**Manual noodle machine: product brief**

**Who and why**
- Home cooks and small food stalls make fresh wheat noodles. Stiff dough is slow and tiring to roll and cut by hand.
- We want a hand-cranked bench machine that rolls dough into a sheet and cuts the sheet into noodles.

**What it must do**
- Roll sheets at least 130 mm wide, at any thickness from 0.5 to 3.5 mm. The setting must hold by itself.
- Cut noodles 2 mm wide, within 0.2 mm, from sheets up to 1.5 mm thick.
- Change between rolling and cutting without tools.
- Let one person work alone: a rolled-up sheet of 0.5 kg must feed itself.

**Loads**
- Allow 25 N m in all to roll the stiffest dough. The hand force must stay under 60 N.
- In a jam the user pushes with 150 N. Nothing may break.

**Size and fixing**
- Bench space at most 400 x 400 mm, including the handle's sweep.
- At most 12 kg, so that one person can carry it.
- Bolts to the user's table with M6 bolts.

**Environment**
- Indoors, with flour dust. Wiped dry and oiled with food-grade oil, never washed.
- Surfaces that touch dough must suit food contact (EC 1935/2004).

**Business**
- 20,000 a year.
- Factory cost at most 35 euros.
- We are a maker of metal kitchen and catering goods with an iron foundry, machine shop, press shop and coating line. Suppliers offer die casting, forging, sintering, extrusion, plastic moulding, welding, heat treatment, woodwork and standard parts.

---

**From 25 N m to 60 N at the hand**

I start with the crank. Driving a roller directly with 60 N takes an arm of 25 / 60 = 0.42 m, which sweeps over 0.8 m of a 400 mm bench. So I need gears. A 200 mm arm with its grip would still sweep 424 mm, so I take 160 mm.

A 12-tooth pinion on a 50-tooth wheel gives 4.17:1, and 25 / 4.17 / 0.16 = 37.5 N. I estimate about 50 N with friction. At 3:1 the same friction would bring it to about 70 N, so that loses. The teeth are module 2.5 and 12 mm wide. The pinion is shifted by 0.3 module, just enough to avoid undercut.

In a jam, 150 N gives 24 N m at the crank, 1,600 N at the pinion's teeth and 100 N m at the driven roller.

**One train for rolling and cutting**

A cutter fixed under the rollers would shred every sheeting pass. A separate cutting machine would need its own frame and crank. I put the cutter in a cassette that slides in from the front, where its gear meets the large wheel. One latch in front of the left end block holds it. The slot's roof comes down only where the cassette already stands on the floor, so it can't wedge on the way in.

The cutter's 18-tooth gear makes its surface run 1.04 times as fast as the rollers', measured at the middle of the lands' overlap: 50 / 18 x 22.5 / 60. With 20 teeth it would be 0.94, and the sheet would pile up.

**A gap that moves while the gears mesh**

The rollers are 60 mm across and 150 mm long. The rear one runs in fixed flanged bushes. The front one sits higher and forward, in two bronze blocks that slide in windows in the frames. An M8 screw with a knob pushes each block, and a spring returns it. The thread's lead angle of about 3 degrees is self-locking. Eccentric bearings linked across the machine would level the gap by themselves, but rolling force would turn them, so they need a lock as well. I accept two knobs that the cook turns in step.

The blocks travel 4.15 mm, which moves the roller centres from 60.34 to 64.05 mm apart. Two 12-tooth gears of module 5 couple the rollers. With normal teeth their contact ratio at the widest gap would be about 0.75, and the teeth would lose touch between one pair and the next. An addendum of 1.25 modules brings it to 1.03.

**Hollow rollers**

A solid roller weighs 3.3 kg between its ends. A 2 mm tube on two pressed discs and a shaft weighs 1.3 kg. Two solid rollers would take the machine past 14 kg. The discs are 12 mm thick: at 7 mm the loosest press fit would hold only about 45 to 50 N m, and a jam can put 50 N m on each roller. The shafts are turned from quenched and tempered 42CrMo4. It costs more than C45, which a jam would bring close to yield under the coupling keys. The tubes are turned, pressed together with their discs and shafts, and only then ground on their own journals, so the faces run true. The rollers stay bare steel with food-grade oil: there is no plating to wear into the dough, and it costs less than stainless.

**Peeling, guiding and slitting**

A 0.3 mm stainless spring strip scrapes each roller. Its first bend is overbent by 7 degrees. Over the 28 mm to the edge that is 3.4 mm of spring, more than the 2.6 mm by which the front roller backs away. A stainless guide under the front scraper leads the sheet back to the cutter.

The grooved rolls are 24 mm across at 22.5 mm centres, so their lands overlap by 1.5 mm. Lands are 2 mm wide and grooves 2.15 mm. Grooves 3.5 mm deep leave 2 mm for the strand. Combs press on the groove floors and lift the noodles out. The rolls are turned from mild steel and case-hardened, because the edges do the cutting.

The feed tray slopes at 32 degrees. Its side walls carry a 25 mm tube on which the finished sheet is wound, and it unwinds as the rollers pull.

**Frames**

Folded 4 mm plate would be light, but the bushes need about 10 mm of wall, the gap screws run inside the wall, and the cassette needs a broad floor. Plate would need blocks welded on for all of these. Sand-cast iron gives an 11 mm rim, a 3.5 mm web, bosses and feet in one piece from our own foundry. It asks for draft, fillets and 2 mm of stock where the slot and feet are milled. Die-cast aluminium would save mass that the limit doesn't demand, and would need an expensive tool.

Two flat scraper rods and a tube, all cut to 163 mm, set the frames apart, and two M8 tie rods clamp them. White PP liners cover the frames beside the rollers. They close the ends of the nip and keep flour out of the bearings.

**The other pieces at 20,000 a year**

The small gears, end blocks and sliding blocks are sintered, each with one or two levels along the pressing axis. The large wheel has some 12,000 mm² of face, which at 500 MPa would take a 600 t press, so I cast it in ductile iron and hob it. Sheet parts are stamped. The grip's spindle is cold headed. Liners, plugs and knobs are moulded. Bushes, keys, pins, clips, nuts and screws are bought.

**Assembly**

1. Press and grind the rollers. Fit bushes, springs, blocks and liners to the frames, and scrapers to their rods.
2. Enter rollers and rods in the left frame and close with the right. Tighten on a flat plate, then start the gap screws.
3. Build the cassette aside, slide it in and fit the latch.
4. Fit the coupling gears, large wheel and cover, then the crank shaft with its pinion.
5. Add tray, sheet pin and crank. Level the gap and cut a test sheet.

**Check against the brief**

- Sheet width: met. The scrapers are 149 mm wide and the rollers 150 mm.
- Thickness: 3.5 mm is met, 0.5 mm is to be tested. The gap adjusts from 0.34 to 4.05 mm, but bearing play can raise the lower end to 0.44 mm, and the parts give a little under load. If that give exceeds 0.06 mm, the blocks need more closing travel.
- Setting holds: met by the thread. The two ends must be levelled by eye.
- Noodle width: met, 2.0 to 2.15 mm. Sheets of 1.5 mm fit the 2 mm strand space.
- Change without tools: met, with a latch turned by hand.
- Self-feeding sheet: to be tested. A 0.5 kg roll is about 70 mm across and clears the tray floor.
- Hand force: to be tested. It is 37.5 N without friction and about 50 N estimated with it.
- Jam at 150 N: to be tested, with little or no margin in several places. Each roller may see 50 N m. At the loosest fit its shell holds at least 45 x 12 / 7 = 77 N m on its discs. The discs' grip on the shaft, with as little as 0.0125 mm of interference, has yet to be worked out. Each coupling key carries 50 N m / 7 mm = 7.1 kN on 2 x 14 mm, or 255 MPa. The large wheel's key is hardly better: 100 N m / 9 mm = 11.1 kN on 2.5 x 18 mm, or 247 MPa. Both shafts' left ends see about 195 MPa in shear, from 50 N m on the 10.9 mm round under the keyseat, where their steel yields at about 0.58 x 750 = 430 MPa. A jam in the cassette puts 100 x 18 / 50 = 36 N m on the front cutter. Half of that brings each timing seat, taken as the 8.9 mm round between its flats, to about 130 MPa. S235 yields at about 136 MPa, so for a safe margin the seats need more section or a stronger steel.
- Bench space: met, 336 x 351 mm with the crank turning.
- Mass: about 10.3 kg estimated without the guards, to be weighed with them.
- Table bolts: met, with 7 mm holes and milled washer seats.
- Food contact: to be tested. Zinc-plated guide plates stand beside the falling noodles, and the rollers rust if they aren't oiled. The plates must become stainless unless their zinc release proves acceptable.
- Flour dust: to be tested. The liners shield the rollers' bearings, but the gears and the bushes of the crank and the cutter are open and need shielding.
- Cost: not costed, so 35 euros isn't shown until quotes and shop times are added up. Our own iron castings, sintered gears, bare steel rollers and stock tube and bar serve it.

The gear teeth are open at the sides, and in a jam they can crush a finger with 1,600 N. Before release each side needs a fixed guard over its gears, at some cost and mass; how the cassette passes it without leaving fingers a way in has to be worked out. The model doesn't have these guards, so finger safety is not met.

Some weak spots stay open. The latch is the only catch, so cranking backward draws the cassette's right end out by about 3 mm, still in mesh, and a hard jam is cleared with the cassette out. The right end needs its own catch. The grooved rolls have 0.2 mm of end play at each end but only 0.075 mm beside each land, so the lands guide each other and will rub. Shims have to hold the rolls endwise within that clearance.

design.py (build123d, millimetres) builds the pieces and their assembly, and ends with product, the parts list, where each made piece names the folder of its shop programs. Part 1 of 2:

FILE: design.py
"""Hand-cranked noodle machine: two sheeting rollers and a slitting cassette, driven by open side gears.

Places are points of the side view (backward, upward); most pieces are built with their z across the machine.
"""
from functools import cache
from math import acos, atan2, cos, degrees, pi, radians, sin, sqrt, tan

from build123d import *


def polar(length, angle):
    return Vector(length, 0).rotate(Axis.Z, angle)


def heading(way):
    return degrees(atan2(way.Y, way.X))


LEFT, RIGHT = SIDES = -1, 1
RUN, SLIP, SINTER_SLIP = 0.06, 0.03, 0.1  # off a running shaft, off a seat in a reamed bore, and in a sintered one
PRESS, DISC_PRESS, BUSH_PRESS = 0.04, 0.06, 0.04  # on a ground shaft, on a disc in its shell, on a bush as sold
BREAK, POINT = 0.5, 0.3  # on turned ends and in moulded corners; a drill's point, in diameters
UPWARD, DOWNWARD = (Align.CENTER, Align.CENTER, Align.MIN), (Align.CENTER, Align.CENTER, Align.MAX)

# Gears: module, teeth, profile shift, addendum, backlash
PRESSURE_ANGLE, ROOT_FILLET = radians(20), 0.35  # the fillet is in modules
PINION = 2.5, 12, 0.3, 1, 0.2
LARGE_GEAR = 2.5, 50, 0, 1, 0.15
CUTTER_GEAR = 2.5, 18, 0, 1, 0.2
COUPLING_GEAR = 5, 12, 0, 1.25, 0.1  # long teeth stay in mesh at every gap
TIMING_GEAR = 2, 11, 0.125, 0.9, 0.1  # stub teeth that bear a jam
GEAR_X, GEAR_W = 101, 12
COUPLING_X, COUPLING_W = 97, 10
PINION_HUB_D = 22
COUPLING_BORE, COUPLING_HUB_D, COUPLING_HUB_L = 14, 28, 14
WHEEL_BORE, WHEEL_HUB_D, WHEEL_HUB_L, WHEEL_RIM_D, WHEEL_WEB, WHEEL_HOLE_D = 18, 35, 18, 104, 4, 26
KEYS = {COUPLING_BORE: (5, 3, 2.3), WHEEL_BORE: (6, 3.5, 2.8)}  # DIN 6885 key, depth in shaft and hub
CLIPS = {12: (23, 1.3), 8: (16, 1)}  # DIN 6799 groove: outside, thickness
CLIP, SMALL_CLIP, CLIP_PLAY, CLIP_END = 12, 8, 0.05, 3
HUB_PLAY = 0.2  # between a gear and its E-clip, washer or cover
COVER_D, COVER_T = 106, 0.8
COVER_SCREW_D, COVER_HOLE_D, COVER_TAP = 5, 5.5, 13


def centres(a, b):
    return a[0] * ((a[1] + b[1]) / 2 + a[2] + b[2])


# Axes
FRONT = Vector(-4, 244)
REAR = FRONT + (55, -28)
CRANK_WAY, CUTTER_WAY = 38, 248  # seen from the rear roller
CRANK = REAR + polar(centres(LARGE_GEAR, PINION), CRANK_WAY)
CUTTER_SPAN = centres(TIMING_GEAR, TIMING_GEAR)
CUTTER = REAR + polar(centres(LARGE_GEAR, CUTTER_GEAR), CUTTER_WAY)
NIP, REAR_CUTTER = CUTTER + (CUTTER_SPAN / 2, 0), CUTTER + (CUTTER_SPAN, 0)

# Rollers
ROLLER_D, ROLLER_L = 60, 150
TORQUE, FULL_HAND, DOUGH = 25, 150, 20  # N m in stiff dough; N on the grip in a jam; N on tray or pin
SHELL_BORE, DISC_D, DISC_T, DISC_BORE, DISC_HUB_D = 56, 57, 12, 20, 26
SHAFT_D, FRONT_JOURNAL_D, REAR_JOURNAL_D = 22, 16, 20
BUSH_D, BUSH_L, FLANGE_D, FLANGE_T = 26, 15, 32, 3  # ISO 2795 flanged bush

# Cutter cassette, about its nip
CUTTER_D, LAND, GROOVE, LANDS = 24, 2, 2.15, 39
PITCH = LAND + GROOVE
ROOT_D, CUTTER_JOURNAL_D, FLAT, CUTTER_PLAY = 17, 14, 2, 0.2
TIMING_BORE, TIMING_FLAT, TIMING_W = 12, 1.5, 12
CUTTER_BUSH_D, CUTTER_BUSH_L = 18, 10  # ISO 2795 bush
END_T, END_BACK, END_BELOW, END_ABOVE, END_PLAY = 10, 30, 45.5, 13, 0.3
END_FRONT = [(-23.5, END_ABOVE, 12), (-23.5, -28, 3), (-26.5, -34.5, 2), (-25.5, -END_BELOW, 1)]
NOSE_T, NOSE_TIP, NOSE_ROOT = 6, (4, 11), (-15, -10)  # on the left block, behind the latch
CASSETTE_RODS, CASSETTE_ROD_END, CASSETTE_HOLE_D = [Vector(side * 16.5, -34) for side in SIDES], 99, 8.2
END_TAP, WASHER_D, WASHER_T = 11, 16, 1.5  # for the cutter gear's screw; the washer covers the gear's bore
PLATE_T, PLATE = 2, [(8, -17, 4), (24, -26, 9), (24, -40, 15), (16.5, -58, 2)]
HOLDER, HOLDER_T, HOLDER_H, HOLDER_FLANGE = Vector(-6.3, -36), 1.5, 19, 8  # from the lower edge of its back
TAB_H, TAB_PLAY = 14, 0.1
COMB_T, COMB_BEND_R, COMB_WEB, COMB_LEAN, TOOTH_W, TOOTH_ROOT = 0.5, 2, 16, 8, 1.6, 19
COMB_PRESET = 1.5  # degrees by which the free teeth stand nearer their roll, so that each presses on its groove's floor
BEVEL, EDGE_LAND, BITE = 25, 0.15, 0.2  # on scrapers and comb teeth, which are drawn that far into their rolls

# Side frames
FRAME_X, RIM, TOP, BACK = 81.5, 11, 282, 146
RIM_W, WEB, WAIST = 4, 3.5, 102
DRAFT, STOCK, SKIM, EDGE_R, CAST_R = 1.5, 2, 1.5, 1.5, 3
BROW, CHIN, LIP, LIP_H = Vector(-42, TOP), Vector(-32, 209), Vector(-12, 159.5), 14
SLOT_TOP, SLOT_FLOOR, SLOT_END, SLOT_R = NIP.Y + END_ABOVE + END_PLAY, NIP.Y - END_BELOW, NIP.X + END_BACK, 7
RAMP = 33, 42  # the slot's roof comes down only where the cassette already stands on the floor, so it can't wedge
SLOT = [(BROW.X, SLOT_FLOOR, 0), (SLOT_END, SLOT_FLOOR, SLOT_R), (SLOT_END, SLOT_TOP, SLOT_R), (RAMP[1], SLOT_TOP, 4), (RAMP[0], LIP.Y, SLOT_R),
        (LIP.X, LIP.Y, 0.5), (LIP.X, LIP.Y + LIP_H, SLOT_R), (LIP.X - LIP_H, LIP.Y + 2 * LIP_H, 0)]
TOE, HEEL, FOOT_T, ARCH, GUSSET = -1, 190, 6.5, 7, 15
FOOT_L, FOOT_W, FOOT_HOLE_D, FOOT_HOLE_Z, FOOT_HOLE_IN = 30, 23, 7, 16, 22
FOOT_HOLES = TOE + FOOT_HOLE_IN, HEEL - FOOT_HOLE_IN
SEAT_H, SEAT_L, SEAT_R, SEAT_Z, RELIEF_D, RELIEF_H = 5, 22, 4, 8.5, 17, 30  # the washer's seat, and room in the rear rim
ROD_D, ROD_HOLE_D, ROD_END, ROD_THREAD = 8, 8.5, 95, 35
M8_PITCH, M8_FLATS, NUT_H = 1.25, 13, 6.8
TIE_RODS = [Vector(-2, 187), Vector(124, 230)]
SPACER_D, SPACER_BORE = 12, 9  # tubes on the rear rods of frame and cassette
TOOLING_HOLE = Vector(90, 55)  # holds the leg down while it is milled
PAD_D, PAD_H, SPOT_D, BOSS_D = 21, 5, 20, 36
RIBS, RIB_R = [(-35.5, -17.5), (8, 27)], 7.5
SCREW_D, SCREW_HOLE_D, SINK_D = 4, 4.5, 9

# Gap setting
BLOCK_L, BLOCK_H, BLOCK_T, BLOCK_LIP, BLOCK_PLAY, WINDOW_R = 24, 26, 14.5, 3, 0.15, 3.5
BLOCK_MOUTH_D = FRONT_JOURNAL_D + 2 * BREAK  # the chamfer that leads the journal into the bore
OPEN, CLOSE = 2.6, 1.55  # travel of the blocks, for a gap of 0.35 to 4; the bearings' play adds 0.1
WINDOW, WINDOW_L = FRONT + ((CLOSE - OPEN) / 2, 0), BLOCK_L + OPEN + CLOSE
GAP_SCREW_D, GAP_SCREW_L, GAP_HEAD_H, GAP_SCREW_Z = 8, 40, 5.3, 6.5
SPRING_D, SPRING_WIRE, SPRING_L, SPRING_FREE, SPRING_HOLE_D = 6, 0.8, 15, 21, 6.8
KNOB_D, KNOB_CORE_D, KNOB_T, LOBE_D, LOBES = 27, 20, 10, 12, 6
DIMPLE_R, DIMPLE_D, DIMPLE_DEPTH = 7, 4, 0.2
KNOB_NECK_D, KNOB_NECK_L, KNOB_BACK, KNOB_CORES_R = 13, 4, 2.5, 9.8

# Cheek liners
LINER_T = 6
LINER_WALL, LINER_RIM, LINER_RIB, LINER_CORNER_R, LINER_BOSS_D, LINER_PLAY = 2.7, 2, 1.6, 1.2, 10, 0.5
LINER = [(CHIN.X, CHIN.Y, 3), (-20, CHIN.Y, 6), (-17, 219, 2), (80, 168, 29), (80, 256, 10), (124, TOP, 3), (BROW.X, TOP, 12)]
LINER_SCREWS = [Vector(-33.5, 271), Vector(-27, 219)]
TRAY_SCREWS, TRAY_SCREW_D, TRAY_HOLE_D = [Vector(53, 275), Vector(80, 275)], 5, 5.5

# Feed tray, along and above its floor, and sheet pin
TRAY, TRAY_SLOPE = Vector(64, 246), 32
TRAY_W, TRAY_L, TRAY_H, TRAY_T, TRAY_BEND_R = 2 * (FRAME_X - LINER_T), 175, 57, 1, 2
TRAY_WALL = [(TRAY_L, 15, 10), (168, 53, 1), (-9, TRAY_H, 12), (-9, 18, 3), (0, 6, 2)]
PIN, PIN_D, PIN_L, PIN_WALL = Vector(157, 46), 25, 141, 1
PLUG_T, STUB_D, STUB_L, NOTCH_W = 2.5, 5, 6, 5.5
PLUG_D, PLUG_L, PLUG_WALL, PLUG_SLIT_W, PLUG_ARMS = 22.7, 10, 1.5, 2, 6
BARB_D, BARB_AT, PIN_GROOVE_D, PIN_GROOVE_AT, PIN_GROOVE_W = 23.7, 7.5, 23.9, 7.3, 2.5

# Scrapers, about their flat rods: straight lengths from the screws to the edge, and the bends between them
SCRAPER_RODS = [Vector(9.5, 186), Vector(64, 162)]
BAR_W, BAR_T, BAR_SCREW_SPAN, BAR_SINK_D, BAR_TAP = 15, 6, 9, 6.7, 8.5
SCRAPER_W, SCRAPER_T, SCRAPER_BEND_R, SCRAPER_HEEL = 149, 0.3, 1.5, 7
SCRAPER_LEGS, SCRAPER_BENDS = (9, 6, 22), (15, -30)
SCRAPER_PRESET = 7  # degrees of overbend: the edge presses at every gap
SCRAPER_SCREWS, SCRAPER_SCREW_D, SCRAPER_HOLE_D = (-55, 0, 55), 3, 3.4
GUIDE_T, GUIDE_BEND, GUIDE_L = 0.6, 35, 21
SHIMS = GUIDE_T, 0  # the guide lies under the front scraper

# Crank
CRANK_R, ARM_X, ARM_T, ARM_ROOT, ARM_END = 160, 142, 10, 26, 20
HUB_D, HUB_IN, HUB_OUT = 30, 23, 7
HUB_BORE_L, SET_SCREW_D, SET_SCREW_L, SET_SCREW_Z = 21, 6, 8, -10
CRANK_SHAFT_D, CRANK_SHAFT_END = 14, 139
CRANK_BUSH_D, CRANK_BUSH_L, CRANK_BUSH_X = 18, 10, 83  # ISO 2795 bush
DRIVE_PIN_D, DRIVE_PIN_L, DRIVE_PIN_X, DRIVE_SLOT_W, DRIVE_LEAD = 5, 28, 126, 5.2, 15
PINION_PIN_D, PINION_PIN_X, PINION_TURN = 4, 98, -60
PINION_SCREW_L, PINION_SCREW_X = 6, 96.8  # a socket head passes between frame and large gear, where a hexagon wouldn't
GRIP_L, GRIP_D, GRIP_NECK_D, GRIP_END_D, GRIP_BAND = 71, 24, 16, 15, (30, 43)
GRIP_BORE, GRIP_GAP, GRIP_EDGE_R, COLLAR_D, COLLAR_L = 10.5, 1.3, 2, 19, 8.5
SPINDLE_D, SPINDLE_L, SPINDLE_HEAD, TENON_D, RIVET_HEAD = 10, 72.5, (12.5, 2.5), 8, (11, 2)

# Latch
LATCH_W, LATCH_L, LATCH_T, LATCH_UP, LATCH_SWING = 12, 23, 3, 5, 105
LATCH_TAP, LATCH_PLAY, WAVE_GAP = 8, 0.2, 0.5

# Sizes that follow from the others
ROLLER_SHOULDER, DISC_X = FRAME_X - FLANGE_T - END_PLAY, ROLLER_L / 2 - DISC_T
DISC_SEAT_END = ROLLER_SHOULDER - BREAK
END_X = FRAME_X - END_PLAY
PLATE_X, CUTTER_HALF, CUTTER_SHOULDER = END_X - PLATE_T, END_X - CUTTER_PLAY, END_X + END_T + 0.5
CRANK_SHOULDER = CRANK_BUSH_X + CRANK_BUSH_L + END_PLAY
SHAFT_PINS = [(PINION_PIN_D, PINION_PIN_X, PINION_TURN), (DRIVE_PIN_D, DRIVE_PIN_X, 0)]
SPRING_END = FRONT.X + BLOCK_L / 2 + SPRING_L
SPRING_SEAT = SPRING_END - (SPRING_HOLE_D - SPRING_D) * POINT
WHEEL_X, COVER_X = GEAR_X + GEAR_W - WHEEL_HUB_L, GEAR_X + GEAR_W + HUB_PLAY
COUPLING_CLIP, TIMING_CLIP = COUPLING_X + COUPLING_HUB_L + HUB_PLAY, CUTTER_SHOULDER + TIMING_W + HUB_PLAY
FRONT_GEARS = {LEFT: (COUPLING_BORE, SINTER_SLIP, COUPLING_X, COUPLING_CLIP)}
REAR_GEARS = {**FRONT_GEARS, RIGHT: (WHEEL_BORE, SLIP, WHEEL_X, COVER_X)}
FLATS = [(RIGHT, GEAR_X, RIGHT, (CUTTER_JOURNAL_D - SINTER_SLIP) / 2 - FLAT),  # end, shoulder, the way it faces, height
         *[(LEFT, CUTTER_SHOULDER, way, (TIMING_BORE - SINTER_SLIP) / 2 - TIMING_FLAT) for way in SIDES]]
GROOVES = [(k - LANDS / 2 + 0.75) * PITCH for k in range(LANDS - 1)]
LAST_LAND, CUTTER_END = GROOVES[-1] + GROOVE / 2 + LAND, GEAR_X + GEAR_W + HUB_PLAY
LATCH_SEAT = Plane(LIP + (0, LATCH_UP, -RIM / 2), x_dir=(0, -1, 0), z_dir=(-1, 0, 0))


def rounded(corners):
    """A face through corners (x, y, radius)."""
    with BuildSketch() as face:
        Polygon(*[c[:2] for c in corners], align=None)
        for x, y, radius in corners:
            if radius:
                fillet(face.vertices().sort_by_distance((x, y, 0))[0], radius)
    return face.sketch


def turned(steps, edge=BREAK):
    """A stepped round of (diameter, from, to), with both ends chamfered."""
    with BuildPart() as part:
        for d, start, end in steps:
            with Locations((0, 0, (start + end) / 2)):
                Cylinder(d / 2, abs(end - start))
        rims = part.edges().filter_by(GeomType.CIRCLE).sort_by(Axis.Z)
        chamfer([rims[0], rims[-1]], edge)
    return part.part


def ring(outside, bore, length):
    with BuildPart() as part:
        Cylinder(outside / 2, length, align=UPWARD)
        Hole(bore / 2)
    return part.part


def drilled(d, depth):
    """A blind hole along z, with the drill's point."""
    with BuildPart() as part:
        Cylinder(d / 2, depth, align=UPWARD)
        with Locations((0, 0, depth)):
            Cone(d / 2, 0, POINT * d, align=UPWARD)
    return part.part


def level(part, z):
    return [e for e in part.edges().filter_by(Plane.XY) if abs(e.center().Z - z) < 0.01]


def clip_end(d, groove, at, side):
    """The steps of a shaft's end from the face that its E-clip bears on."""
    width = CLIPS[groove][1] + CLIP_PLAY
    return [(groove, side * at, side * (at + width)), (d, side * (at + width), side * (at + CLIP_END))]


def gear_face(module, teeth, shift, addendum, backlash):
    """Involute teeth, one of them on +x."""
    pitch_r = module * teeth / 2
    base, tip, root = pitch_r * cos(PRESSURE_ANGLE), pitch_r + module * (shift + addendum), pitch_r + module * (shift - addendum - 0.25)
    half = (pi / 2 - 2 * shift * tan(PRESSURE_ANGLE) + backlash / module) / teeth - tan(PRESSURE_ANGLE) + PRESSURE_ANGLE
    radii = [max(base, root) + (tip + 0.1 - max(base, root)) * (k / 4) ** 2 for k in range(5)]
    flank = [polar(r, degrees(half + tan(acos(base / r)) - acos(base / r))) for r in radii]
    foot = flank[0].normalized() * root
    with BuildSketch() as gap:
        with BuildLine():
            Polyline((foot.X, 0), foot, *[flank[0]] * (base > root))
            ThreePointArc(flank[:3])
            ThreePointArc(flank[2:])
            Polyline(flank[-1], (tip + module, 0))
            mirror(about=Plane.XZ)
        make_face()
        fillet([v for v in gap.vertices().group_by(Axis.X)[0] if abs(v.Y) > 0.01], ROOT_FILLET * module)
    with BuildSketch() as face:
        Circle(tip)
        with PolarLocations(0, teeth, start_angle=180 / teeth):
            add(gap.sketch, mode=Mode.SUBTRACT)
    return face.sketch


def keyed_bore(d, play):
    width, _, depth = KEYS[d]
    with BuildSketch() as face:
        Circle(d / 2)
        Rectangle(d / 2 + depth, width + play, align=(Align.MIN, Align.CENTER))
    return face.sketch


def flat_bore(d, depth, *ways):
    with BuildSketch() as face:
        Circle(d / 2)
        with Locations(*[(way * (d - depth), 0) for way in ways]):
            Rectangle(d, d, mode=Mode.SUBTRACT)
    return face.sketch


def frame_face(stock):
    """The side view of a frame, with that much stock under the feet, in the cassette slot and on its lip."""
    lip, roof, top, floor, end = LIP.X - stock, LIP.Y - stock, SLOT_TOP - stock, SLOT_FLOOR + stock, SLOT_END - stock
    return rounded([
        (TOE, -stock, 2), (TOE + FOOT_L, -stock, 4), (TOE + 47, ARCH, 30), (HEEL - 47, ARCH, 30), (HEEL - FOOT_L, -stock, 4), (HEEL, -stock, 2),
        (HEEL, FOOT_T, 4), (HEEL - 5, GUSSET, 20), (WAIST, 70, 40), (WAIST, 185, 40), (BACK, 226, 30), (BACK, TOP, 12),
        (BROW.X, TOP, 12), (CHIN.X, CHIN.Y, 20), (lip, LIP.Y + LIP_H + 2 * stock, 6), (lip, roof, 2),
        (RAMP[0] - stock / 2, roof, 5), (RAMP[1] - stock / 2, top, 5), (end, top, SLOT_R - stock), (end, floor, SLOT_R - stock),
        (3, floor, 3), (11, 48, 4), (9, 44, 3), (9.5, 33, 30), (TOE + 5, GUSSET, 20), (TOE, FOOT_T, 4)])


@cache
def frame_casting():
    """The right frame as cast: flat inside, with a rim, bosses and feet outside."""
    with BuildSketch() as recess:
        add(frame_face(0))
        Polygon((BROW.X, 214), (-26, 214), (-26, 230), (SPRING_END, 230), (SPRING_END, 258), (-29, 258), (-29, TOP), (BROW.X, TOP), align=None, mode=Mode.SUBTRACT)
        Polygon((50, TOP), (50, 273), (102, 273), (102, 255), (123, 255), (123, TOP), align=None, mode=Mode.SUBTRACT)
        Polygon((BROW.X, 150), (-4, 150), (-4, 166), (BROW.X, 166), align=None, mode=Mode.SUBTRACT)
        split(bisect_by=Plane.YZ.offset(HEEL - GUSSET), keep=Keep.BOTTOM)
        offset(amount=-2 * RIM_W)
        offset(amount=RIM_W)
    with BuildPart() as foot:
        extrude(rounded([(0, -STOCK, 2), (FOOT_L, -STOCK, 2), (FOOT_L, FOOT_T, 2), (RIM_W, FOOT_T, CAST_R), (RIM_W + 4, GUSSET, 1), (4.5, GUSSET, 1), (0, FOOT_T, 4)]), FOOT_W)
        draft(foot.faces().sort_by(Axis.Z)[1:-1], Plane.XY, DRAFT)
        split(bisect_by=Plane((0, FOOT_T - 2, FOOT_W), z_dir=(0, 1, 1)), keep=Keep.BOTTOM)
        split(bisect_by=Plane.XY.offset(WEB / 2))
    with BuildPart() as part:
        with BuildSketch(Plane.XY.offset(-SKIM)):
            add(frame_face(STOCK))
            with Locations(WINDOW):
                RectangleRounded(WINDOW_L - 2 * STOCK, BLOCK_H - 2 * STOCK, CAST_R, mode=Mode.SUBTRACT)
        extrude(amount=SKIM + RIM)
        draft(part.faces().sort_by(Axis.Z)[1:-1], Plane.XY, DRAFT)
        fillet(level(part, RIM), EDGE_R)
        chamfer(level(part, -SKIM), EDGE_R, SKIM + EDGE_R, reference=part.faces().sort_by(Axis.Z)[0])  # a bevel outlasts the facing
        with BuildPart(mode=Mode.SUBTRACT) as hollow:
            extrude(Pos(Z=WEB) * recess.sketch, RIM)
            draft(hollow.faces().sort_by(Axis.Z)[1:-1], Plane.XY.offset(RIM), -2 * DRAFT)
            with Locations(REAR):
                Cone(BOSS_D / 2, BOSS_D / 2 - 1, 2 * RIM, align=UPWARD, mode=Mode.SUBTRACT)
            fillet(level(hollow, WEB), CAST_R)
        with Locations(Location((FOOT_HOLES[1], GUSSET, FOOT_HOLE_Z), (-90, 0, 0))):
            Cylinder(RELIEF_D / 2, RELIEF_H, align=UPWARD, mode=Mode.SUBTRACT)
        with Locations(Pos(Z=WEB)):
            with Locations(*TIE_RODS):
                Cone(PAD_D / 2, PAD_D / 4, PAD_H + STOCK - WEB, align=UPWARD)
            with Locations(*SCRAPER_RODS):
                Cone(PAD_D / 2 + 1, PAD_D / 2 - 1, PAD_H - WEB, align=UPWARD)
        with BuildSketch(Plane.XY.offset(GAP_SCREW_Z)):  # ribs round the gap screw and its spring
            for start, end in RIBS:
                add(rounded([(start, FRONT.Y, 0), (end, FRONT.Y, 0), (end - 0.5, FRONT.Y + RIB_R, EDGE_R), (start + 0.5, FRONT.Y + RIB_R, EDGE_R)]))
        revolve(axis=Axis((0, FRONT.Y, GAP_SCREW_Z), (1, 0, 0)), revolution_arc=180)
        add([Pos(TOE) * foot.part, Pos(HEEL) * foot.part.mirror(Plane.YZ)])
    return part.part

@cache
def make_right_frame():
    with BuildPart() as part:
        add(frame_casting())
        split(bisect_by=Plane.XZ, keep=Keep.BOTTOM)
        split(bisect_by=Plane.XY)
        with BuildSketch():
            add(rounded(SLOT))
            with Locations(WINDOW):
                RectangleRounded(WINDOW_L, BLOCK_H, WINDOW_R)
            for d, places in ((BUSH_D, [REAR]), (CRANK_BUSH_D, [CRANK]), (ROD_HOLE_D, [*TIE_RODS, TOOLING_HOLE]), (SCREW_D, LINER_SCREWS), (TRAY_SCREW_D, TRAY_SCREWS)):
                with Locations(*places):
                    Circle(d / 2)
        extrude(amount=FOOT_W, mode=Mode.SUBTRACT)
        with Locations(Pos(Z=PAD_H)):
            with Locations(*TIE_RODS):
                Cylinder(SPOT_D / 2, RIM, align=UPWARD, mode=Mode.SUBTRACT)
            with Locations(*bar_screws()):
                CounterSinkHole(SCRAPER_HOLE_D / 2, BAR_SINK_D / 2, PAD_H, 90)
        with Locations(Location((WINDOW.X, FRONT.Y, GAP_SCREW_Z), (0, 90, 0))):
            Cylinder(GAP_SCREW_D / 2, GAP_SCREW_L, align=DOWNWARD, mode=Mode.SUBTRACT)
            add(drilled(SPRING_HOLE_D, SPRING_SEAT - WINDOW.X), mode=Mode.SUBTRACT)
        with BuildSketch(Plane.XY.offset(SEAT_Z)), Locations(*[(x, SEAT_H) for x in FOOT_HOLES]):
            RectangleRounded(SEAT_L, 2 * SEAT_H, SEAT_R, align=(Align.CENTER, Align.MIN))
        extrude(amount=FOOT_W, mode=Mode.SUBTRACT)
        with Locations(*[Location((x, 0, FOOT_HOLE_Z), (-90, 0, 0)) for x in FOOT_HOLES]):
            Cylinder(FOOT_HOLE_D / 2, FOOT_T, align=UPWARD, mode=Mode.SUBTRACT)
    return part.part


def make_left_frame():
    with BuildPart() as part:
        add(make_right_frame().mirror(Plane.XY))
        with Locations(LATCH_SEAT):
            Cylinder(SCREW_D / 2, LATCH_TAP, align=DOWNWARD, mode=Mode.SUBTRACT)
            add(drilled(3.3, LATCH_TAP + 1.5), rotation=(180, 0, 0), mode=Mode.SUBTRACT)
    return part.part


def liner_body():
    """The right liner before its back is cored out. Its back lies on z = 0."""
    with BuildPart() as part:
        extrude(rounded(LINER), -LINER_T)
        draft(part.faces().sort_by(Axis.Z)[1:-1], Plane.XY, -DRAFT)
        fillet(level(part, -LINER_T), EDGE_R)
        with Locations(Pos(Z=-LINER_T)), Locations(*LINER_SCREWS):
            Cone(SINK_D / 2, SCREW_HOLE_D / 2, (SINK_D - SCREW_HOLE_D) / 2, align=UPWARD, mode=Mode.SUBTRACT)
    return part.part


@cache
def make_right_liner():
    """A rib round each bearing lies on the frame, and shuts the cored back off from the dough."""
    with BuildSketch() as wells:
        with Locations(REAR):
            Circle(FLANGE_D / 2 + LINER_PLAY)
        with Locations(WINDOW):
            RectangleRounded(WINDOW_L + 2 * (BLOCK_LIP + LINER_PLAY), BLOCK_H + 2 * (BLOCK_LIP + LINER_PLAY), WINDOW_R + BLOCK_LIP)
    with BuildSketch() as recess:
        add(rounded(LINER))
        offset(amount=-LINER_RIM)
        for screws, way in ((LINER_SCREWS, 180), (TRAY_SCREWS, 90)):
            with Locations(*[at + polar(LINER_BOSS_D / 2, way) for at in screws]):
                SlotCenterToCenter(LINER_BOSS_D, LINER_BOSS_D, rotation=way, mode=Mode.SUBTRACT)
        offset(amount=-LINER_CORNER_R)
        offset(amount=LINER_CORNER_R)
        offset(wells.faces(), LINER_RIB, mode=Mode.SUBTRACT)
    with BuildPart() as part:
        add(liner_body())
        for face in recess.faces() + wells.faces():
            with BuildPart(mode=Mode.SUBTRACT) as hollow:
                extrude(face, LINER_T - LINER_WALL, dir=(0, 0, -1))
                draft(hollow.faces().sort_by(Axis.Z)[1:-1], Plane.XY, -DRAFT)
                chamfer(level(hollow, LINER_WALL - LINER_T), BREAK)
        for d, screws in ((SCREW_HOLE_D, LINER_SCREWS), (TRAY_HOLE_D, TRAY_SCREWS)):
            with Locations(*screws):
                Cone(d / 2, d / 2 + 0.1, LINER_T, align=DOWNWARD, mode=Mode.SUBTRACT)
        with BuildSketch():
            with Locations(REAR):
                Circle(DISC_HUB_D / 2 + LINER_PLAY)
            with Locations(WINDOW):
                SlotCenterToCenter(OPEN + CLOSE, DISC_HUB_D + 2 * LINER_PLAY)
        extrude(amount=-LINER_T, mode=Mode.SUBTRACT)
    return part.part


def make_left_liner():
    return make_right_liner().mirror(Plane.XY)


def make_sliding_block():
    """Porous bronze, sized and then filled with oil; its lips are caught between frame and liner."""
    with BuildPart() as part:
        with BuildSketch(Plane.XY.offset(-FLANGE_T)):
            RectangleRounded(BLOCK_L, BLOCK_H - BLOCK_PLAY, WINDOW_R + 0.5)
        extrude(amount=FLANGE_T + BLOCK_T)
        with BuildSketch(Plane.XY.offset(-FLANGE_T)):
            RectangleRounded(BLOCK_L + 2 * BLOCK_LIP, BLOCK_H + 2 * BLOCK_LIP, WINDOW_R + BLOCK_LIP)
        extrude(amount=FLANGE_T - BLOCK_PLAY)
        with Locations(Location((0, 0, -FLANGE_T), (180, 0, 0))):
            CounterSinkHole(FRONT_JOURNAL_D / 2, BLOCK_MOUTH_D / 2, counter_sink_angle=90)
    return part.part


def knob_body():
    """The knob's outside; z = 0 is the underside of the screw's head."""
    with BuildPart() as part:
        with BuildSketch(Plane.XY.offset(-KNOB_BACK)) as star:
            Circle(KNOB_CORE_D / 2)
            with PolarLocations((KNOB_D - LOBE_D) / 2, LOBES, start_angle=30):
                Circle(LOBE_D / 2)
            fillet([v for v in star.vertices() if Vector(v).length < KNOB_D / 2 - 1], 1)
        extrude(amount=KNOB_T)
        draft(part.faces().sort_by(Axis.Z)[1:-1], Plane.XY.offset(-KNOB_BACK), DRAFT)
        fillet(level(part, KNOB_T - KNOB_BACK), 1)
        with Locations((0, 0, -KNOB_BACK)):
            Cone(KNOB_NECK_D / 2 - 0.5, KNOB_NECK_D / 2, KNOB_NECK_L, align=DOWNWARD)
        with Locations((0, 0, KNOB_T - KNOB_BACK)), PolarLocations(DIMPLE_R, 3, start_angle=90):
            Cylinder(DIMPLE_D / 2, DIMPLE_DEPTH, align=DOWNWARD, mode=Mode.SUBTRACT)
    return part.part


def make_knob():
    with BuildPart() as part:
        add(knob_body())
        add(make_gap_screw(), mode=Mode.SUBTRACT)
        with Locations((0, 0, -KNOB_BACK)), PolarLocations(KNOB_CORES_R, LOBES, start_angle=30):
            Cone(2, 1.7, KNOB_T - KNOB_BACK, align=UPWARD, mode=Mode.SUBTRACT)
    return part.part


def make_return_spring():
    return ring(SPRING_D, SPRING_D - 2 * SPRING_WIRE, SPRING_L)


def make_roller_shell():
    """Its face is ground last, on the journals, once discs and shaft are pressed in."""
    with BuildPart() as part:
        add(turned([(ROLLER_D, -ROLLER_L / 2, ROLLER_L / 2)], 0.3))
        Hole(SHELL_BORE / 2)
        with Locations(*[(0, 0, side * ROLLER_L / 2) for side in SIDES]):
            Cylinder(DISC_D / 2, 2 * DISC_T, mode=Mode.SUBTRACT)
    return part.part


def make_end_disc():
    """Its hub takes the roller's end thrust."""
    with BuildPart() as part:
        add(turned([(DISC_D + DISC_PRESS, 0, DISC_T), (DISC_HUB_D, DISC_T, ROLLER_SHOULDER - DISC_X)]))
        Hole(DISC_BORE / 2)
    return part.part


def roller_shaft(journal, gears):
    """gears: for each side that carries one, its bore, the play in it, and where its seat begins and ends. The left one has an E-clip."""
    steps = [(SHAFT_D, -DISC_X, DISC_X)]
    for side in SIDES:
        shoulder = gears[side][2] if side in gears else COUPLING_X
        steps += [(DISC_BORE + PRESS, side * DISC_X, side * DISC_SEAT_END), (journal - RUN, side * DISC_SEAT_END, side * shoulder)]
    steps += [(bore - play, side * shoulder, side * end) for side, (bore, play, shoulder, end) in gears.items()]
    with BuildPart() as part:
        add(turned(steps + clip_end(COUPLING_BORE - SINTER_SLIP, CLIP, COUPLING_CLIP, LEFT)))
        if journal < DISC_BORE:
            chamfer([e for side in SIDES for e in level(part, side * DISC_SEAT_END) if e.radius > journal / 2], BREAK)
        for side, (bore, _, shoulder, end) in gears.items():
            width, depth, _ = KEYS[bore]
            with BuildSketch(Plane.YZ.offset(bore / 2 - depth)), Locations((0, side * end)):
                SlotCenterToCenter(2 * (end - shoulder), width, rotation=90)
            extrude(amount=bore, mode=Mode.SUBTRACT)
    return part.part


def make_front_shaft():
    return roller_shaft(FRONT_JOURNAL_D, FRONT_GEARS)


def make_rear_shaft():
    with BuildPart() as part:
        add(roller_shaft(REAR_JOURNAL_D, REAR_GEARS))
        with Locations((0, 0, COVER_X)):
            Cylinder(COVER_SCREW_D / 2, COVER_TAP, align=DOWNWARD, mode=Mode.SUBTRACT)
            add(drilled(4.2, COVER_TAP + 2), rotation=(180, 0, 0), mode=Mode.SUBTRACT)
    return part.part


def make_coupling_gear():
    with BuildPart() as part:
        extrude(gear_face(*COUPLING_GEAR), COUPLING_W)
        Cylinder(COUPLING_HUB_D / 2, COUPLING_HUB_L, align=UPWARD)
        extrude(keyed_bore(COUPLING_BORE, RUN), COUPLING_HUB_L, mode=Mode.SUBTRACT)
    return part.part


def wheel_hollows():
    """What the sand leaves out of the large gear: a recess on each side, and six holes through the web."""
    with BuildPart() as part:
        with BuildSketch(Plane.XZ):
            add(rounded([(WHEEL_HUB_D / 2, WHEEL_WEB / 2, CAST_R), (WHEEL_RIM_D / 2, WHEEL_WEB / 2, CAST_R),
                         (WHEEL_RIM_D / 2 + 1, WHEEL_HUB_L, 0), (WHEEL_HUB_D / 2 - 1, WHEEL_HUB_L, 0)]))
        revolve()
        with PolarLocations((WHEEL_HUB_D + WHEEL_RIM_D) / 4, 6):
            Cone(WHEEL_HOLE_D / 2, WHEEL_HOLE_D / 2 + 0.5, WHEEL_WEB, align=UPWARD)
        mirror(about=Plane.XY)
    return part.part


def make_large_gear():
    with BuildPart() as part:
        extrude(gear_face(*LARGE_GEAR), GEAR_W / 2, both=True)
        with Locations((0, 0, GEAR_W / 2)):
            Cylinder(WHEEL_HUB_D / 2, WHEEL_HUB_L, align=DOWNWARD)
        extrude(keyed_bore(WHEEL_BORE, SLIP), WHEEL_HUB_L, both=True, mode=Mode.SUBTRACT)
        add(wheel_hollows(), mode=Mode.SUBTRACT)
    return part.part


def make_gear_cover():
    """It closes the large gear's face, and keeps gear and key on the shaft."""
    return ring(COVER_D, COVER_HOLE_D, COVER_T)


def make_pinion():
    with BuildPart() as part:
        extrude(gear_face(*PINION), GEAR_W)
        Cylinder(PINION_HUB_D / 2, GEAR_X - CRANK_SHOULDER, align=DOWNWARD)
        Hole(CRANK_SHAFT_D / 2)
        with Locations(Location((0, 0, PINION_PIN_X - GEAR_X), (0, 90, 0))):
            Hole(PINION_PIN_D / 2)
        with Locations(Location((0, 0, PINION_SCREW_X - GEAR_X), (-90, 0, 0))):
            Cylinder(SCREW_D / 2, PINION_HUB_D, align=UPWARD, mode=Mode.SUBTRACT)
    return part.part


def make_crank_shaft():
    with BuildPart() as part:
        add(turned([(CRANK_SHAFT_D - RUN, -CRANK_SHOULDER, CRANK_SHAFT_END), *clip_end(CRANK_SHAFT_D - RUN, CLIP, CRANK_SHOULDER, LEFT)]))
        for d, z, turn in SHAFT_PINS:
            with Locations(Plane((0, 0, z), z_dir=polar(1, turn))):
                Hole(d / 2)
    return part.part


def crank_casting():
    """The arm lies along x, with its middle on the parting z = 0."""
    tip = CRANK_R + ARM_END / 2
    with BuildPart() as part:
        extrude(rounded([(0, -ARM_ROOT / 2, 0), (tip, -ARM_END / 2, 10), (tip, ARM_END / 2, 10), (0, ARM_ROOT / 2, 0)]), ARM_T / 2)
        draft(part.faces().sort_by(Axis.Z)[1:-1], Plane.XY, 2 * DRAFT)
        fillet(level(part, ARM_T / 2), 2)
        mirror(about=Plane.XY)
        Cone(HUB_D / 2, HUB_D / 2 - 0.2, HUB_OUT, align=UPWARD)
        Cone(HUB_D / 2 - 0.6, HUB_D / 2, HUB_IN, align=DOWNWARD)
        fillet(level(part, -HUB_IN) + level(part, HUB_OUT), 0.8)
    return part.part


def make_crank():
    with BuildPart() as part:
        add(crank_casting())
        with Locations((0, 0, -HUB_IN)):
            Cylinder(CRANK_SHAFT_D / 2, HUB_BORE_L, align=UPWARD, mode=Mode.SUBTRACT)
            add(drilled(CRANK_SHAFT_D - 0.5, HUB_BORE_L + 1), mode=Mode.SUBTRACT)
        with BuildSketch(Plane.YZ.rotated((0, 0, DRIVE_LEAD))), Locations((0, -HUB_IN)):
            SlotCenterToCenter(2 * (DRIVE_PIN_X - ARM_X + HUB_IN), DRIVE_SLOT_W, rotation=90)
        extrude(amount=HUB_D, both=True, mode=Mode.SUBTRACT)
        with Locations(Location((0, 0, SET_SCREW_Z), (90, 0, 0))):
            Cylinder(SET_SCREW_D / 2, HUB_D, align=UPWARD, mode=Mode.SUBTRACT)
        with Locations((CRANK_R, 0)):
            Hole(TENON_D / 2)
    return part.part


def make_grip():
    bore, collar, neck, belly, end = GRIP_BORE / 2, COLLAR_D / 2, GRIP_NECK_D / 2, GRIP_D / 2, GRIP_END_D / 2
    with BuildPart() as part:
        with BuildSketch(Plane.XZ) as half:
            with BuildLine():
                Polyline((end, GRIP_L), (bore, GRIP_L), (bore, 0), (collar, 0), (collar, COLLAR_L - 1.5), (neck, COLLAR_L))
                TangentArc((belly, GRIP_BAND[0]), (neck, COLLAR_L), tangent=(0, -1))
                Line((belly, GRIP_BAND[0]), (belly, GRIP_BAND[1]))
                TangentArc((belly, GRIP_BAND[1]), (end, GRIP_L), tangent=(0, 1))
            make_face()
            fillet([v for v in half.vertices() if round(v.X, 3) in (collar, end)], GRIP_EDGE_R)
        revolve()
    return part.part


def spindle_blank(tenon_l):
    with BuildPart() as part:
        Cylinder(TENON_D / 2, tenon_l, align=DOWNWARD)
        Cylinder(SPINDLE_D / 2, SPINDLE_L, align=UPWARD)
        with Locations((0, 0, SPINDLE_L)):
            Cylinder(SPINDLE_HEAD[0] / 2, SPINDLE_HEAD[1], align=UPWARD)
        chamfer(part.edges().sort_by(Axis.Z)[-1], BREAK)
    return part.part


def make_spindle():
    """Its tenon is riveted over behind the crank's eye."""
    with BuildPart() as part:
        add(spindle_blank(ARM_T))
        with Locations((0, 0, -ARM_T)):
            Cone(TENON_D / 2, RIVET_HEAD[0] / 2, RIVET_HEAD[1], align=DOWNWARD)
    return part.part


def make_tie_rod():
    return turned([(ROD_D, -ROD_END, ROD_END)])


def make_frame_spacer():
    return ring(SPACER_D, SPACER_BORE, 2 * FRAME_X)


def make_scraper_rod():
    """Its length sets the frames apart, and two sunk screws at each end fix its angle."""
    with BuildPart() as part:
        Box(BAR_T, BAR_W, 2 * FRAME_X)
        with Locations(Pos(Z=-FRAME_X)), GridLocations(0, BAR_SCREW_SPAN, 1, 2):
            Cylinder(SCRAPER_SCREW_D / 2, BAR_TAP, align=UPWARD, mode=Mode.SUBTRACT)
            add(drilled(2.5, BAR_TAP + 1.5), mode=Mode.SUBTRACT)
        mirror(about=Plane.XY, mode=Mode.INTERSECT)
        with Locations(*[Location((0, 0, z), (0, 90, 0)) for z in SCRAPER_SCREWS]):
            Hole(SCRAPER_SCREW_D / 2)
    return part.part


def strip_path(thick, radius, heel, legs, bends):
    """The middle of the section of a strip that lies on a scraper rod."""
    x = (BAR_T + thick) / 2
    with BuildLine() as path:
        leg = Line((x, heel), (x, legs[0]))
        for angle, length in zip(bends, legs[1:]):
            bend = JernArc(leg @ 1, leg % 1, radius + thick / 2, angle)
            leg = Line(bend @ 1, bend @ 1 + (bend % 1) * length)
    return path.wire()


def scraper_path():
    return strip_path(SCRAPER_T, SCRAPER_BEND_R, -SCRAPER_HEEL, SCRAPER_LEGS, SCRAPER_BENDS)


def scraper_places():
    """Each rod stands at the angle at which its scraper's edge meets the oncoming face of its roller, at 15 to 30 degrees."""
    path, places = scraper_path(), []
    for side, rod, roller, shim in zip((RIGHT, LEFT), SCRAPER_RODS, (FRONT, REAR), SHIMS):
        edge, reach = path @ 1 + (path % 1).rotate(Axis.Z, 90) * SCRAPER_T / 2 + (shim, 0), roller - rod
        spread = degrees(acos((edge.length ** 2 + reach.length ** 2 - (ROLLER_D / 2 - BITE) ** 2) / (2 * edge.length * reach.length)))
        places.append(on(side, 0, rod, heading(reach) - side * (spread + heading(edge))))
    return places


def bar_screws():
    """Where the scraper rods' screws pass through a frame."""
    ends = [(place * Pos(Y=side * BAR_SCREW_SPAN / 2)).position for place in scraper_places() for side in SIDES]
    return [Vector(end.Y, end.Z) for end in ends]


def blade(path, thick):
    """The section of a bent strip, with a chisel edge at the end of its path."""
    run = (thick - EDGE_LAND) / tan(radians(BEVEL))
    with BuildSketch() as section:
        trace(path, thick)
        with Locations(Location(path @ 1, heading(path % 1))):
            Polygon((0, thick / 2 - EDGE_LAND), (-run, -thick / 2), (0, -thick / 2), align=None, mode=Mode.SUBTRACT)
    return section.sketch


def screwed_strip(section):
    with BuildPart() as part:
        extrude(section, SCRAPER_W / 2, both=True)
        with Locations(*[Location((0, 0, z), (0, 90, 0)) for z in SCRAPER_SCREWS]):
            Hole(SCRAPER_HOLE_D / 2)
    return part.part


def make_scraper():
    return screwed_strip(blade(scraper_path(), SCRAPER_T))


def make_sheet_guide():
    """It leads the sheet from the front scraper back to the cutter's nip."""
    return screwed_strip(trace(strip_path(GUIDE_T, SCRAPER_BEND_R, BAR_W / 2, (-BAR_W / 2, GUIDE_L), [GUIDE_BEND]), GUIDE_T))

def cutter_roll(hand, right_end):
    """hand: LEFT or RIGHT, the end at which the grooved length begins with a land; the other end begins with a groove."""
    journal, seat = CUTTER_JOURNAL_D - RUN, TIMING_BORE - SINTER_SLIP
    with BuildPart() as part:
        add(turned([(CUTTER_D, hand * CUTTER_HALF, -hand * LAST_LAND), (ROOT_D, -CUTTER_HALF, CUTTER_HALF), (journal, -CUTTER_SHOULDER, right_end),
                    (seat, -TIMING_CLIP, -CUTTER_SHOULDER), *clip_end(seat, SMALL_CLIP, TIMING_CLIP, LEFT)]))
        with Locations(*[(0, 0, -hand * z - GROOVE / 2) for z in GROOVES]):
            add(ring(CUTTER_D, ROOT_D, GROOVE), mode=Mode.SUBTRACT)
        with Locations(*[(way * (height + CUTTER_D / 2), 0, side * (shoulder + GEAR_W)) for side, shoulder, way, height in FLATS]):
            Box(CUTTER_D, CUTTER_D, 2 * GEAR_W, mode=Mode.SUBTRACT)
    return part.part


def make_front_cutter():
    with BuildPart() as part:
        add(cutter_roll(LEFT, CUTTER_END))
        with Locations((0, 0, CUTTER_END)):
            Cylinder(SCREW_D / 2, END_TAP, align=DOWNWARD, mode=Mode.SUBTRACT)
            add(drilled(3.3, END_TAP + 2), rotation=(180, 0, 0), mode=Mode.SUBTRACT)
    return part.part


def make_rear_cutter():
    return cutter_roll(RIGHT, CUTTER_SHOULDER)


def make_timing_gear():
    with BuildPart() as part:
        with BuildSketch():
            add(gear_face(*TIMING_GEAR))
            add(flat_bore(TIMING_BORE, TIMING_FLAT, *SIDES), mode=Mode.SUBTRACT)
        extrude(amount=TIMING_W)
    return part.part


def make_cutter_gear():
    with BuildPart() as part:
        extrude(gear_face(*CUTTER_GEAR), GEAR_W)
        extrude(flat_bore(CUTTER_JOURNAL_D, FLAT, RIGHT), GEAR_W, mode=Mode.SUBTRACT)
    return part.part


def end_block(rod_hole_d, nose):
    """Its origin is the cutter's nip. The nose reaches forward to the latch."""
    tip = LIP.X + LATCH_PLAY - NIP.X
    with BuildPart() as part:
        extrude(rounded([(END_BACK, -END_BELOW, SLOT_R + 1), (END_BACK, END_ABOVE, SLOT_R + 1), *END_FRONT]), END_T)
        if nose:
            extrude(rounded([(*NOSE_ROOT, 0), (NOSE_ROOT[0], NOSE_TIP[1], 0), (tip, NOSE_TIP[1], 1), (tip, NOSE_TIP[0], 1)]), NOSE_T)
        with GridLocations(CUTTER_SPAN, 0, 2, 1):
            Hole(CUTTER_BUSH_D / 2)
        with Locations(*CASSETTE_RODS):
            Hole(rod_hole_d / 2)
    return part.part


def make_left_end_block():
    return end_block(ROD_D, nose=True)


def make_right_end_block():
    return end_block(CASSETTE_HOLE_D, nose=False)


def make_cassette_rod():
    return turned([(ROD_D, -END_X - END_T, CASSETTE_ROD_END)])


def make_cassette_spacer():
    """It sets the cassette's width, and with it the end play of the grooved rolls."""
    return ring(SPACER_D, SPACER_BORE, 2 * PLATE_X)


def make_guide_plate():
    """Its slots fix the combs' angle; its tail reaches below the end block and guides the cassette between the frames."""
    with BuildPart() as part:
        with BuildSketch():
            add(rounded([(-x, y, r) for x, y, r in PLATE] + PLATE[::-1]))
            with Locations(*CASSETTE_RODS):
                Circle(CASSETTE_HOLE_D / 2, mode=Mode.SUBTRACT)
            with Locations(*[(side * (HOLDER.X + (COMB_T - HOLDER_T) / 2), HOLDER.Y + TAB_H / 2) for side in SIDES]):
                Rectangle(HOLDER_T + COMB_T + TAB_PLAY, TAB_H + 2 * TAB_PLAY, mode=Mode.SUBTRACT)
        extrude(amount=PLATE_T)
    return part.part


def tabbed(height, teeth=0):
    """A strip between the guide plates, with a tab at each end; x runs up from its lower edge, to the tips of any teeth."""
    with BuildSketch() as face:
        Rectangle(TAB_H, 2 * (END_X - 2 * TAB_PLAY), align=(Align.MIN, Align.CENTER))
        Rectangle(height, 2 * (PLATE_X - TAB_PLAY), align=(Align.MIN, Align.CENTER))
        if teeth:
            with Locations(*[(0, z) for z in GROOVES]):
                Rectangle(teeth, TOOTH_W, align=(Align.MIN, Align.CENTER))
    return face.sketch


def make_comb_holder():
    """A stiff angle, to whose back the comb is spot welded."""
    front, top = HOLDER.X - HOLDER_T, HOLDER.Y + HOLDER_H
    with BuildPart() as part:
        extrude(rounded([(HOLDER.X, HOLDER.Y, 0), (HOLDER.X, top, 2 * HOLDER_T), (HOLDER.X - HOLDER_FLANGE, top, 0),
                         (HOLDER.X - HOLDER_FLANGE, top - HOLDER_T, 0), (front, top - HOLDER_T, HOLDER_T), (front, HOLDER.Y, 0)]), END_X, both=True)
        extrude(Plane.YZ * Pos(HOLDER.Y) * tabbed(HOLDER_H), -CUTTER_D, mode=Mode.INTERSECT)
    return part.part


def comb_path():
    """The middle of the front comb's section: the web, and teeth that press on the floor of the grooves."""
    foot = HOLDER + (COMB_T / 2, 0)
    with BuildLine() as path:
        web = Line(foot, foot + (0, COMB_WEB))
        bend = JernArc(web @ 1, web % 1, COMB_BEND_R + COMB_T / 2, -COMB_LEAN)
        roll = (CUTTER - NIP - bend @ 1).rotate(Axis.Z, COMB_LEAN)
        Line(bend @ 1, bend @ 1 + (bend % 1) * (roll.Y - sqrt((ROOT_D / 2 - BITE) ** 2 - (roll.X + COMB_T / 2) ** 2)))
    return path.wire()


def make_comb():
    with BuildPart() as part:
        extrude(blade(comb_path(), COMB_T), END_X, both=True)
        extrude(Plane.YZ * Pos(HOLDER.Y) * tabbed(TOOTH_ROOT, -HOLDER.Y), -CUTTER_D, mode=Mode.INTERSECT)
    return part.part


def make_latch():
    with BuildPart() as part:
        with BuildSketch() as plate:
            Circle(LATCH_W / 2)
            Rectangle(LATCH_L, LATCH_W, align=(Align.MIN, Align.CENTER))
            fillet(plate.vertices().group_by(Axis.X)[-1], LATCH_T / 2)
            Circle(SCREW_HOLE_D / 2, mode=Mode.SUBTRACT)
        extrude(amount=LATCH_T)
    return part.part


def channel(width, thick, radius):
    """The section of a floor with both its bends; the floor's underside is y = 0."""
    with BuildSketch() as section:
        RectangleRounded(width, width, radius + thick, align=(Align.CENTER, Align.MIN))
        offset(amount=-thick, mode=Mode.SUBTRACT)
        split(bisect_by=Plane.XZ.offset(-radius - thick))
    return section.sketch


def tray_wall():
    """A side wall above its bend, with the notch for the sheet pin."""
    up = 90 - TRAY_SLOPE
    with BuildSketch() as wall:
        add(rounded([(0, TRAY_BEND_R, 0), (TRAY_L, TRAY_BEND_R, 0), *TRAY_WALL]))
        with Locations(PIN + polar((PIN_D + NOTCH_W - STUB_D) / 2, up)):
            SlotCenterToCenter(PIN_D, NOTCH_W, rotation=up, mode=Mode.SUBTRACT)
        fillet(wall.vertices().sort_by_distance(PIN + polar(2 * STUB_D, up))[:2], 1)
        with Locations(*[(p - TRAY).rotate(Axis.Z, -TRAY_SLOPE) for p in TRAY_SCREWS]):
            Circle(TRAY_HOLE_D / 2, mode=Mode.SUBTRACT)
    return wall.sketch


def make_tray():
    with BuildPart() as part:
        with BuildSketch(Plane((0, -TRAY_T, 0), x_dir=(0, 0, -1), z_dir=(1, 0, 0))):
            add(channel(TRAY_W, TRAY_T, TRAY_BEND_R))
        extrude(amount=TRAY_L)
        with BuildSketch(Plane.XY.offset(-TRAY_W / 2), Plane.XY.offset(TRAY_W / 2 - TRAY_T)):
            add(tray_wall())
        extrude(amount=TRAY_T)
    return part.part


def make_sheet_pin():
    with BuildPart() as part:
        add(ring(PIN_D, PIN_D - 2 * PIN_WALL, PIN_L))
        with Locations((0, 0, PIN_GROOVE_AT), (0, 0, PIN_L - PIN_GROOVE_AT - PIN_GROOVE_W)):
            Cylinder(PIN_GROOVE_D / 2, PIN_GROOVE_W, align=UPWARD, mode=Mode.SUBTRACT)
    return part.part


def plug_body():
    """The plug's outside; z = 0 lies on the tube's end, and the stub points up."""
    stub, skirt, barb = STUB_D / 2, PLUG_D / 2, BARB_D / 2
    with BuildPart() as part:
        with BuildSketch(Plane.XZ):
            add(rounded([(0, -PLUG_L, 0), (skirt - 0.2, -PLUG_L, 0), (barb, -BARB_AT - BREAK, 0), (barb, -BARB_AT, 0), (skirt, -BARB_AT, 0), (skirt, 0, 0),
                         (PIN_D / 2, 0, 0), (PIN_D / 2, PLUG_T, 1), (stub, PLUG_T, BREAK), (stub - 0.1, PLUG_T + STUB_L, 0), (0, PLUG_T + STUB_L, 0)]))
        revolve()
    return part.part


def make_plug():
    """Its barbed arms snap into the groove in the tube."""
    inside = PLUG_D / 2 - PLUG_WALL
    with BuildPart() as part:
        add(plug_body())
        Cone(inside + 0.2, inside, PLUG_L, align=DOWNWARD, mode=Mode.SUBTRACT)
        fillet(min(level(part, 0), key=lambda e: e.radius), BREAK)
        Cone(STUB_D / 2 - PLUG_WALL + 0.1, STUB_D / 2 - PLUG_WALL, PLUG_T + STUB_L - PLUG_WALL, align=UPWARD, mode=Mode.SUBTRACT)
        with BuildSketch(*[Plane.XZ.rotated((0, 0, 360 * k / PLUG_ARMS)) for k in range(PLUG_ARMS)]), Locations((0, -PLUG_L)):
            Trapezoid(PLUG_SLIT_W, PLUG_L - 1, 90 - DRAFT, align=(Align.CENTER, Align.MIN))
        extrude(amount=PIN_D, mode=Mode.SUBTRACT)
    return part.part


# Standard parts

def hexagon(across, height):
    with BuildPart() as part:
        with BuildSketch():
            RegularPolygon(across / 2, 6, major_radius=False)
        extrude(amount=height)
        add(turned([(across + 2.4, 0, height)], 1.2), mode=Mode.INTERSECT)
    return part.part


def make_nut():
    with BuildPart() as part:
        add(hexagon(M8_FLATS, NUT_H))
        Hole(ROD_D / 2)
    return part.part


def make_gap_screw():
    with BuildPart() as part:
        add(hexagon(M8_FLATS, GAP_HEAD_H))
        Cylinder(GAP_SCREW_D / 2, GAP_SCREW_L, align=DOWNWARD)
        chamfer(level(part, -GAP_SCREW_L), 0.6)
    return part.part


def pan_screw(d, length, head_d, head_h):
    with BuildPart() as part:
        Cylinder(head_d / 2, head_h, align=UPWARD)
        fillet(level(part, head_h), 0.55 * head_h)
        Cylinder(d / 2, length, align=DOWNWARD)
        with Locations((0, 0, head_h)), PolarLocations(0, 2, angular_range=180):
            Box(d, d / 4, d / 2, align=DOWNWARD, mode=Mode.SUBTRACT)
    return part.part


def socket(across, depth):
    with BuildPart() as part:
        with BuildSketch():
            RegularPolygon(across / 2, 6, major_radius=False)
        extrude(amount=-depth)
    return part.part


def sunk_screw(d, length, head_d, across):
    with BuildPart() as part:
        Cone(d / 2, head_d / 2, (head_d - d) / 2, align=DOWNWARD)
        Cylinder(d / 2, length, align=DOWNWARD)
        add(socket(across, d / 2), mode=Mode.SUBTRACT)
    return part.part


def socket_screw(d, length, head_d, head_h, across, edge):
    """A cap screw, or a button head if its edge is well rounded."""
    with BuildPart() as part:
        Cylinder(head_d / 2, head_h, align=UPWARD)
        fillet(level(part, head_h), edge)
        Cylinder(d / 2, length, align=DOWNWARD)
        add(Pos(Z=head_h) * socket(across, 0.6 * head_h), mode=Mode.SUBTRACT)
    return part.part


def make_set_screw():
    with BuildPart() as part:
        add(turned([(SET_SCREW_D, -SET_SCREW_L, 0)]))
        add(socket(3, 3), mode=Mode.SUBTRACT)
    return part.part


def spring_pin(d, length):
    """It lies along x, about its middle."""
    return Location((-length / 2, 0, 0), (0, 90, 0)) * ring(d, 0.6 * d, length)  # drawn as squeezed into its hole, without the slit


def e_clip(groove):
    outside, thick = CLIPS[groove]
    with BuildPart() as part:
        add(ring(outside, groove, thick))
        Box(outside, 0.85 * groove, thick, align=(Align.MIN, Align.CENTER, Align.MIN), mode=Mode.SUBTRACT)
    return part.part


def key(bore, length):
    """It lies in its seat, about the shaft's axis."""
    width, depth, _ = KEYS[bore]
    with BuildPart() as part, Locations((bore / 2 - depth, 0)):
        Box(width, width, length, align=(Align.MIN, Align.CENTER, Align.MIN))
    return part.part


def make_roller_bush():
    with BuildPart() as part:
        Cylinder((BUSH_D + BUSH_PRESS) / 2, BUSH_L - FLANGE_T, align=UPWARD)
        Cylinder(FLANGE_D / 2, FLANGE_T, align=DOWNWARD)
        Hole(REAR_JOURNAL_D / 2)
    return part.part


# Assembly

def on(side, x, at=(0, 0), turn=0):
    """A place x from the middle on that side, with the piece's z pointing outward and its x turned up from the back."""
    return Plane.YZ.offset(side * x).location * Location(Vector(at), turn) * Rot(X=0 if side == RIGHT else 180)


def meshed(gear, mate, mate_turn, way):
    """The turn of a gear that lies that way from its mate."""
    return way + 180 + (180 + (way - mate_turn) * mate[1]) / gear[1]


if __name__ == "__main__":
    crank_turn, latch_turn = 90, 8
    shaft_turn = crank_turn + DRIVE_LEAD
    pinion_turn = shaft_turn + PINION_TURN
    rear_turn = meshed(LARGE_GEAR, PINION, pinion_turn + 3 * 360 / PINION[1], CRANK_WAY + 180)
    front_turn = meshed(COUPLING_GEAR, COUPLING_GEAR, rear_turn, heading(FRONT + (CLOSE, 0) - REAR))
    cutter_turn = meshed(CUTTER_GEAR, LARGE_GEAR, rear_turn, CUTTER_WAY)
    rollers = [(FRONT, front_turn), (REAR, rear_turn)]
    cutters = [(CUTTER, cutter_turn), (REAR_CUTTER, meshed(TIMING_GEAR, TIMING_GEAR, cutter_turn, 0))]
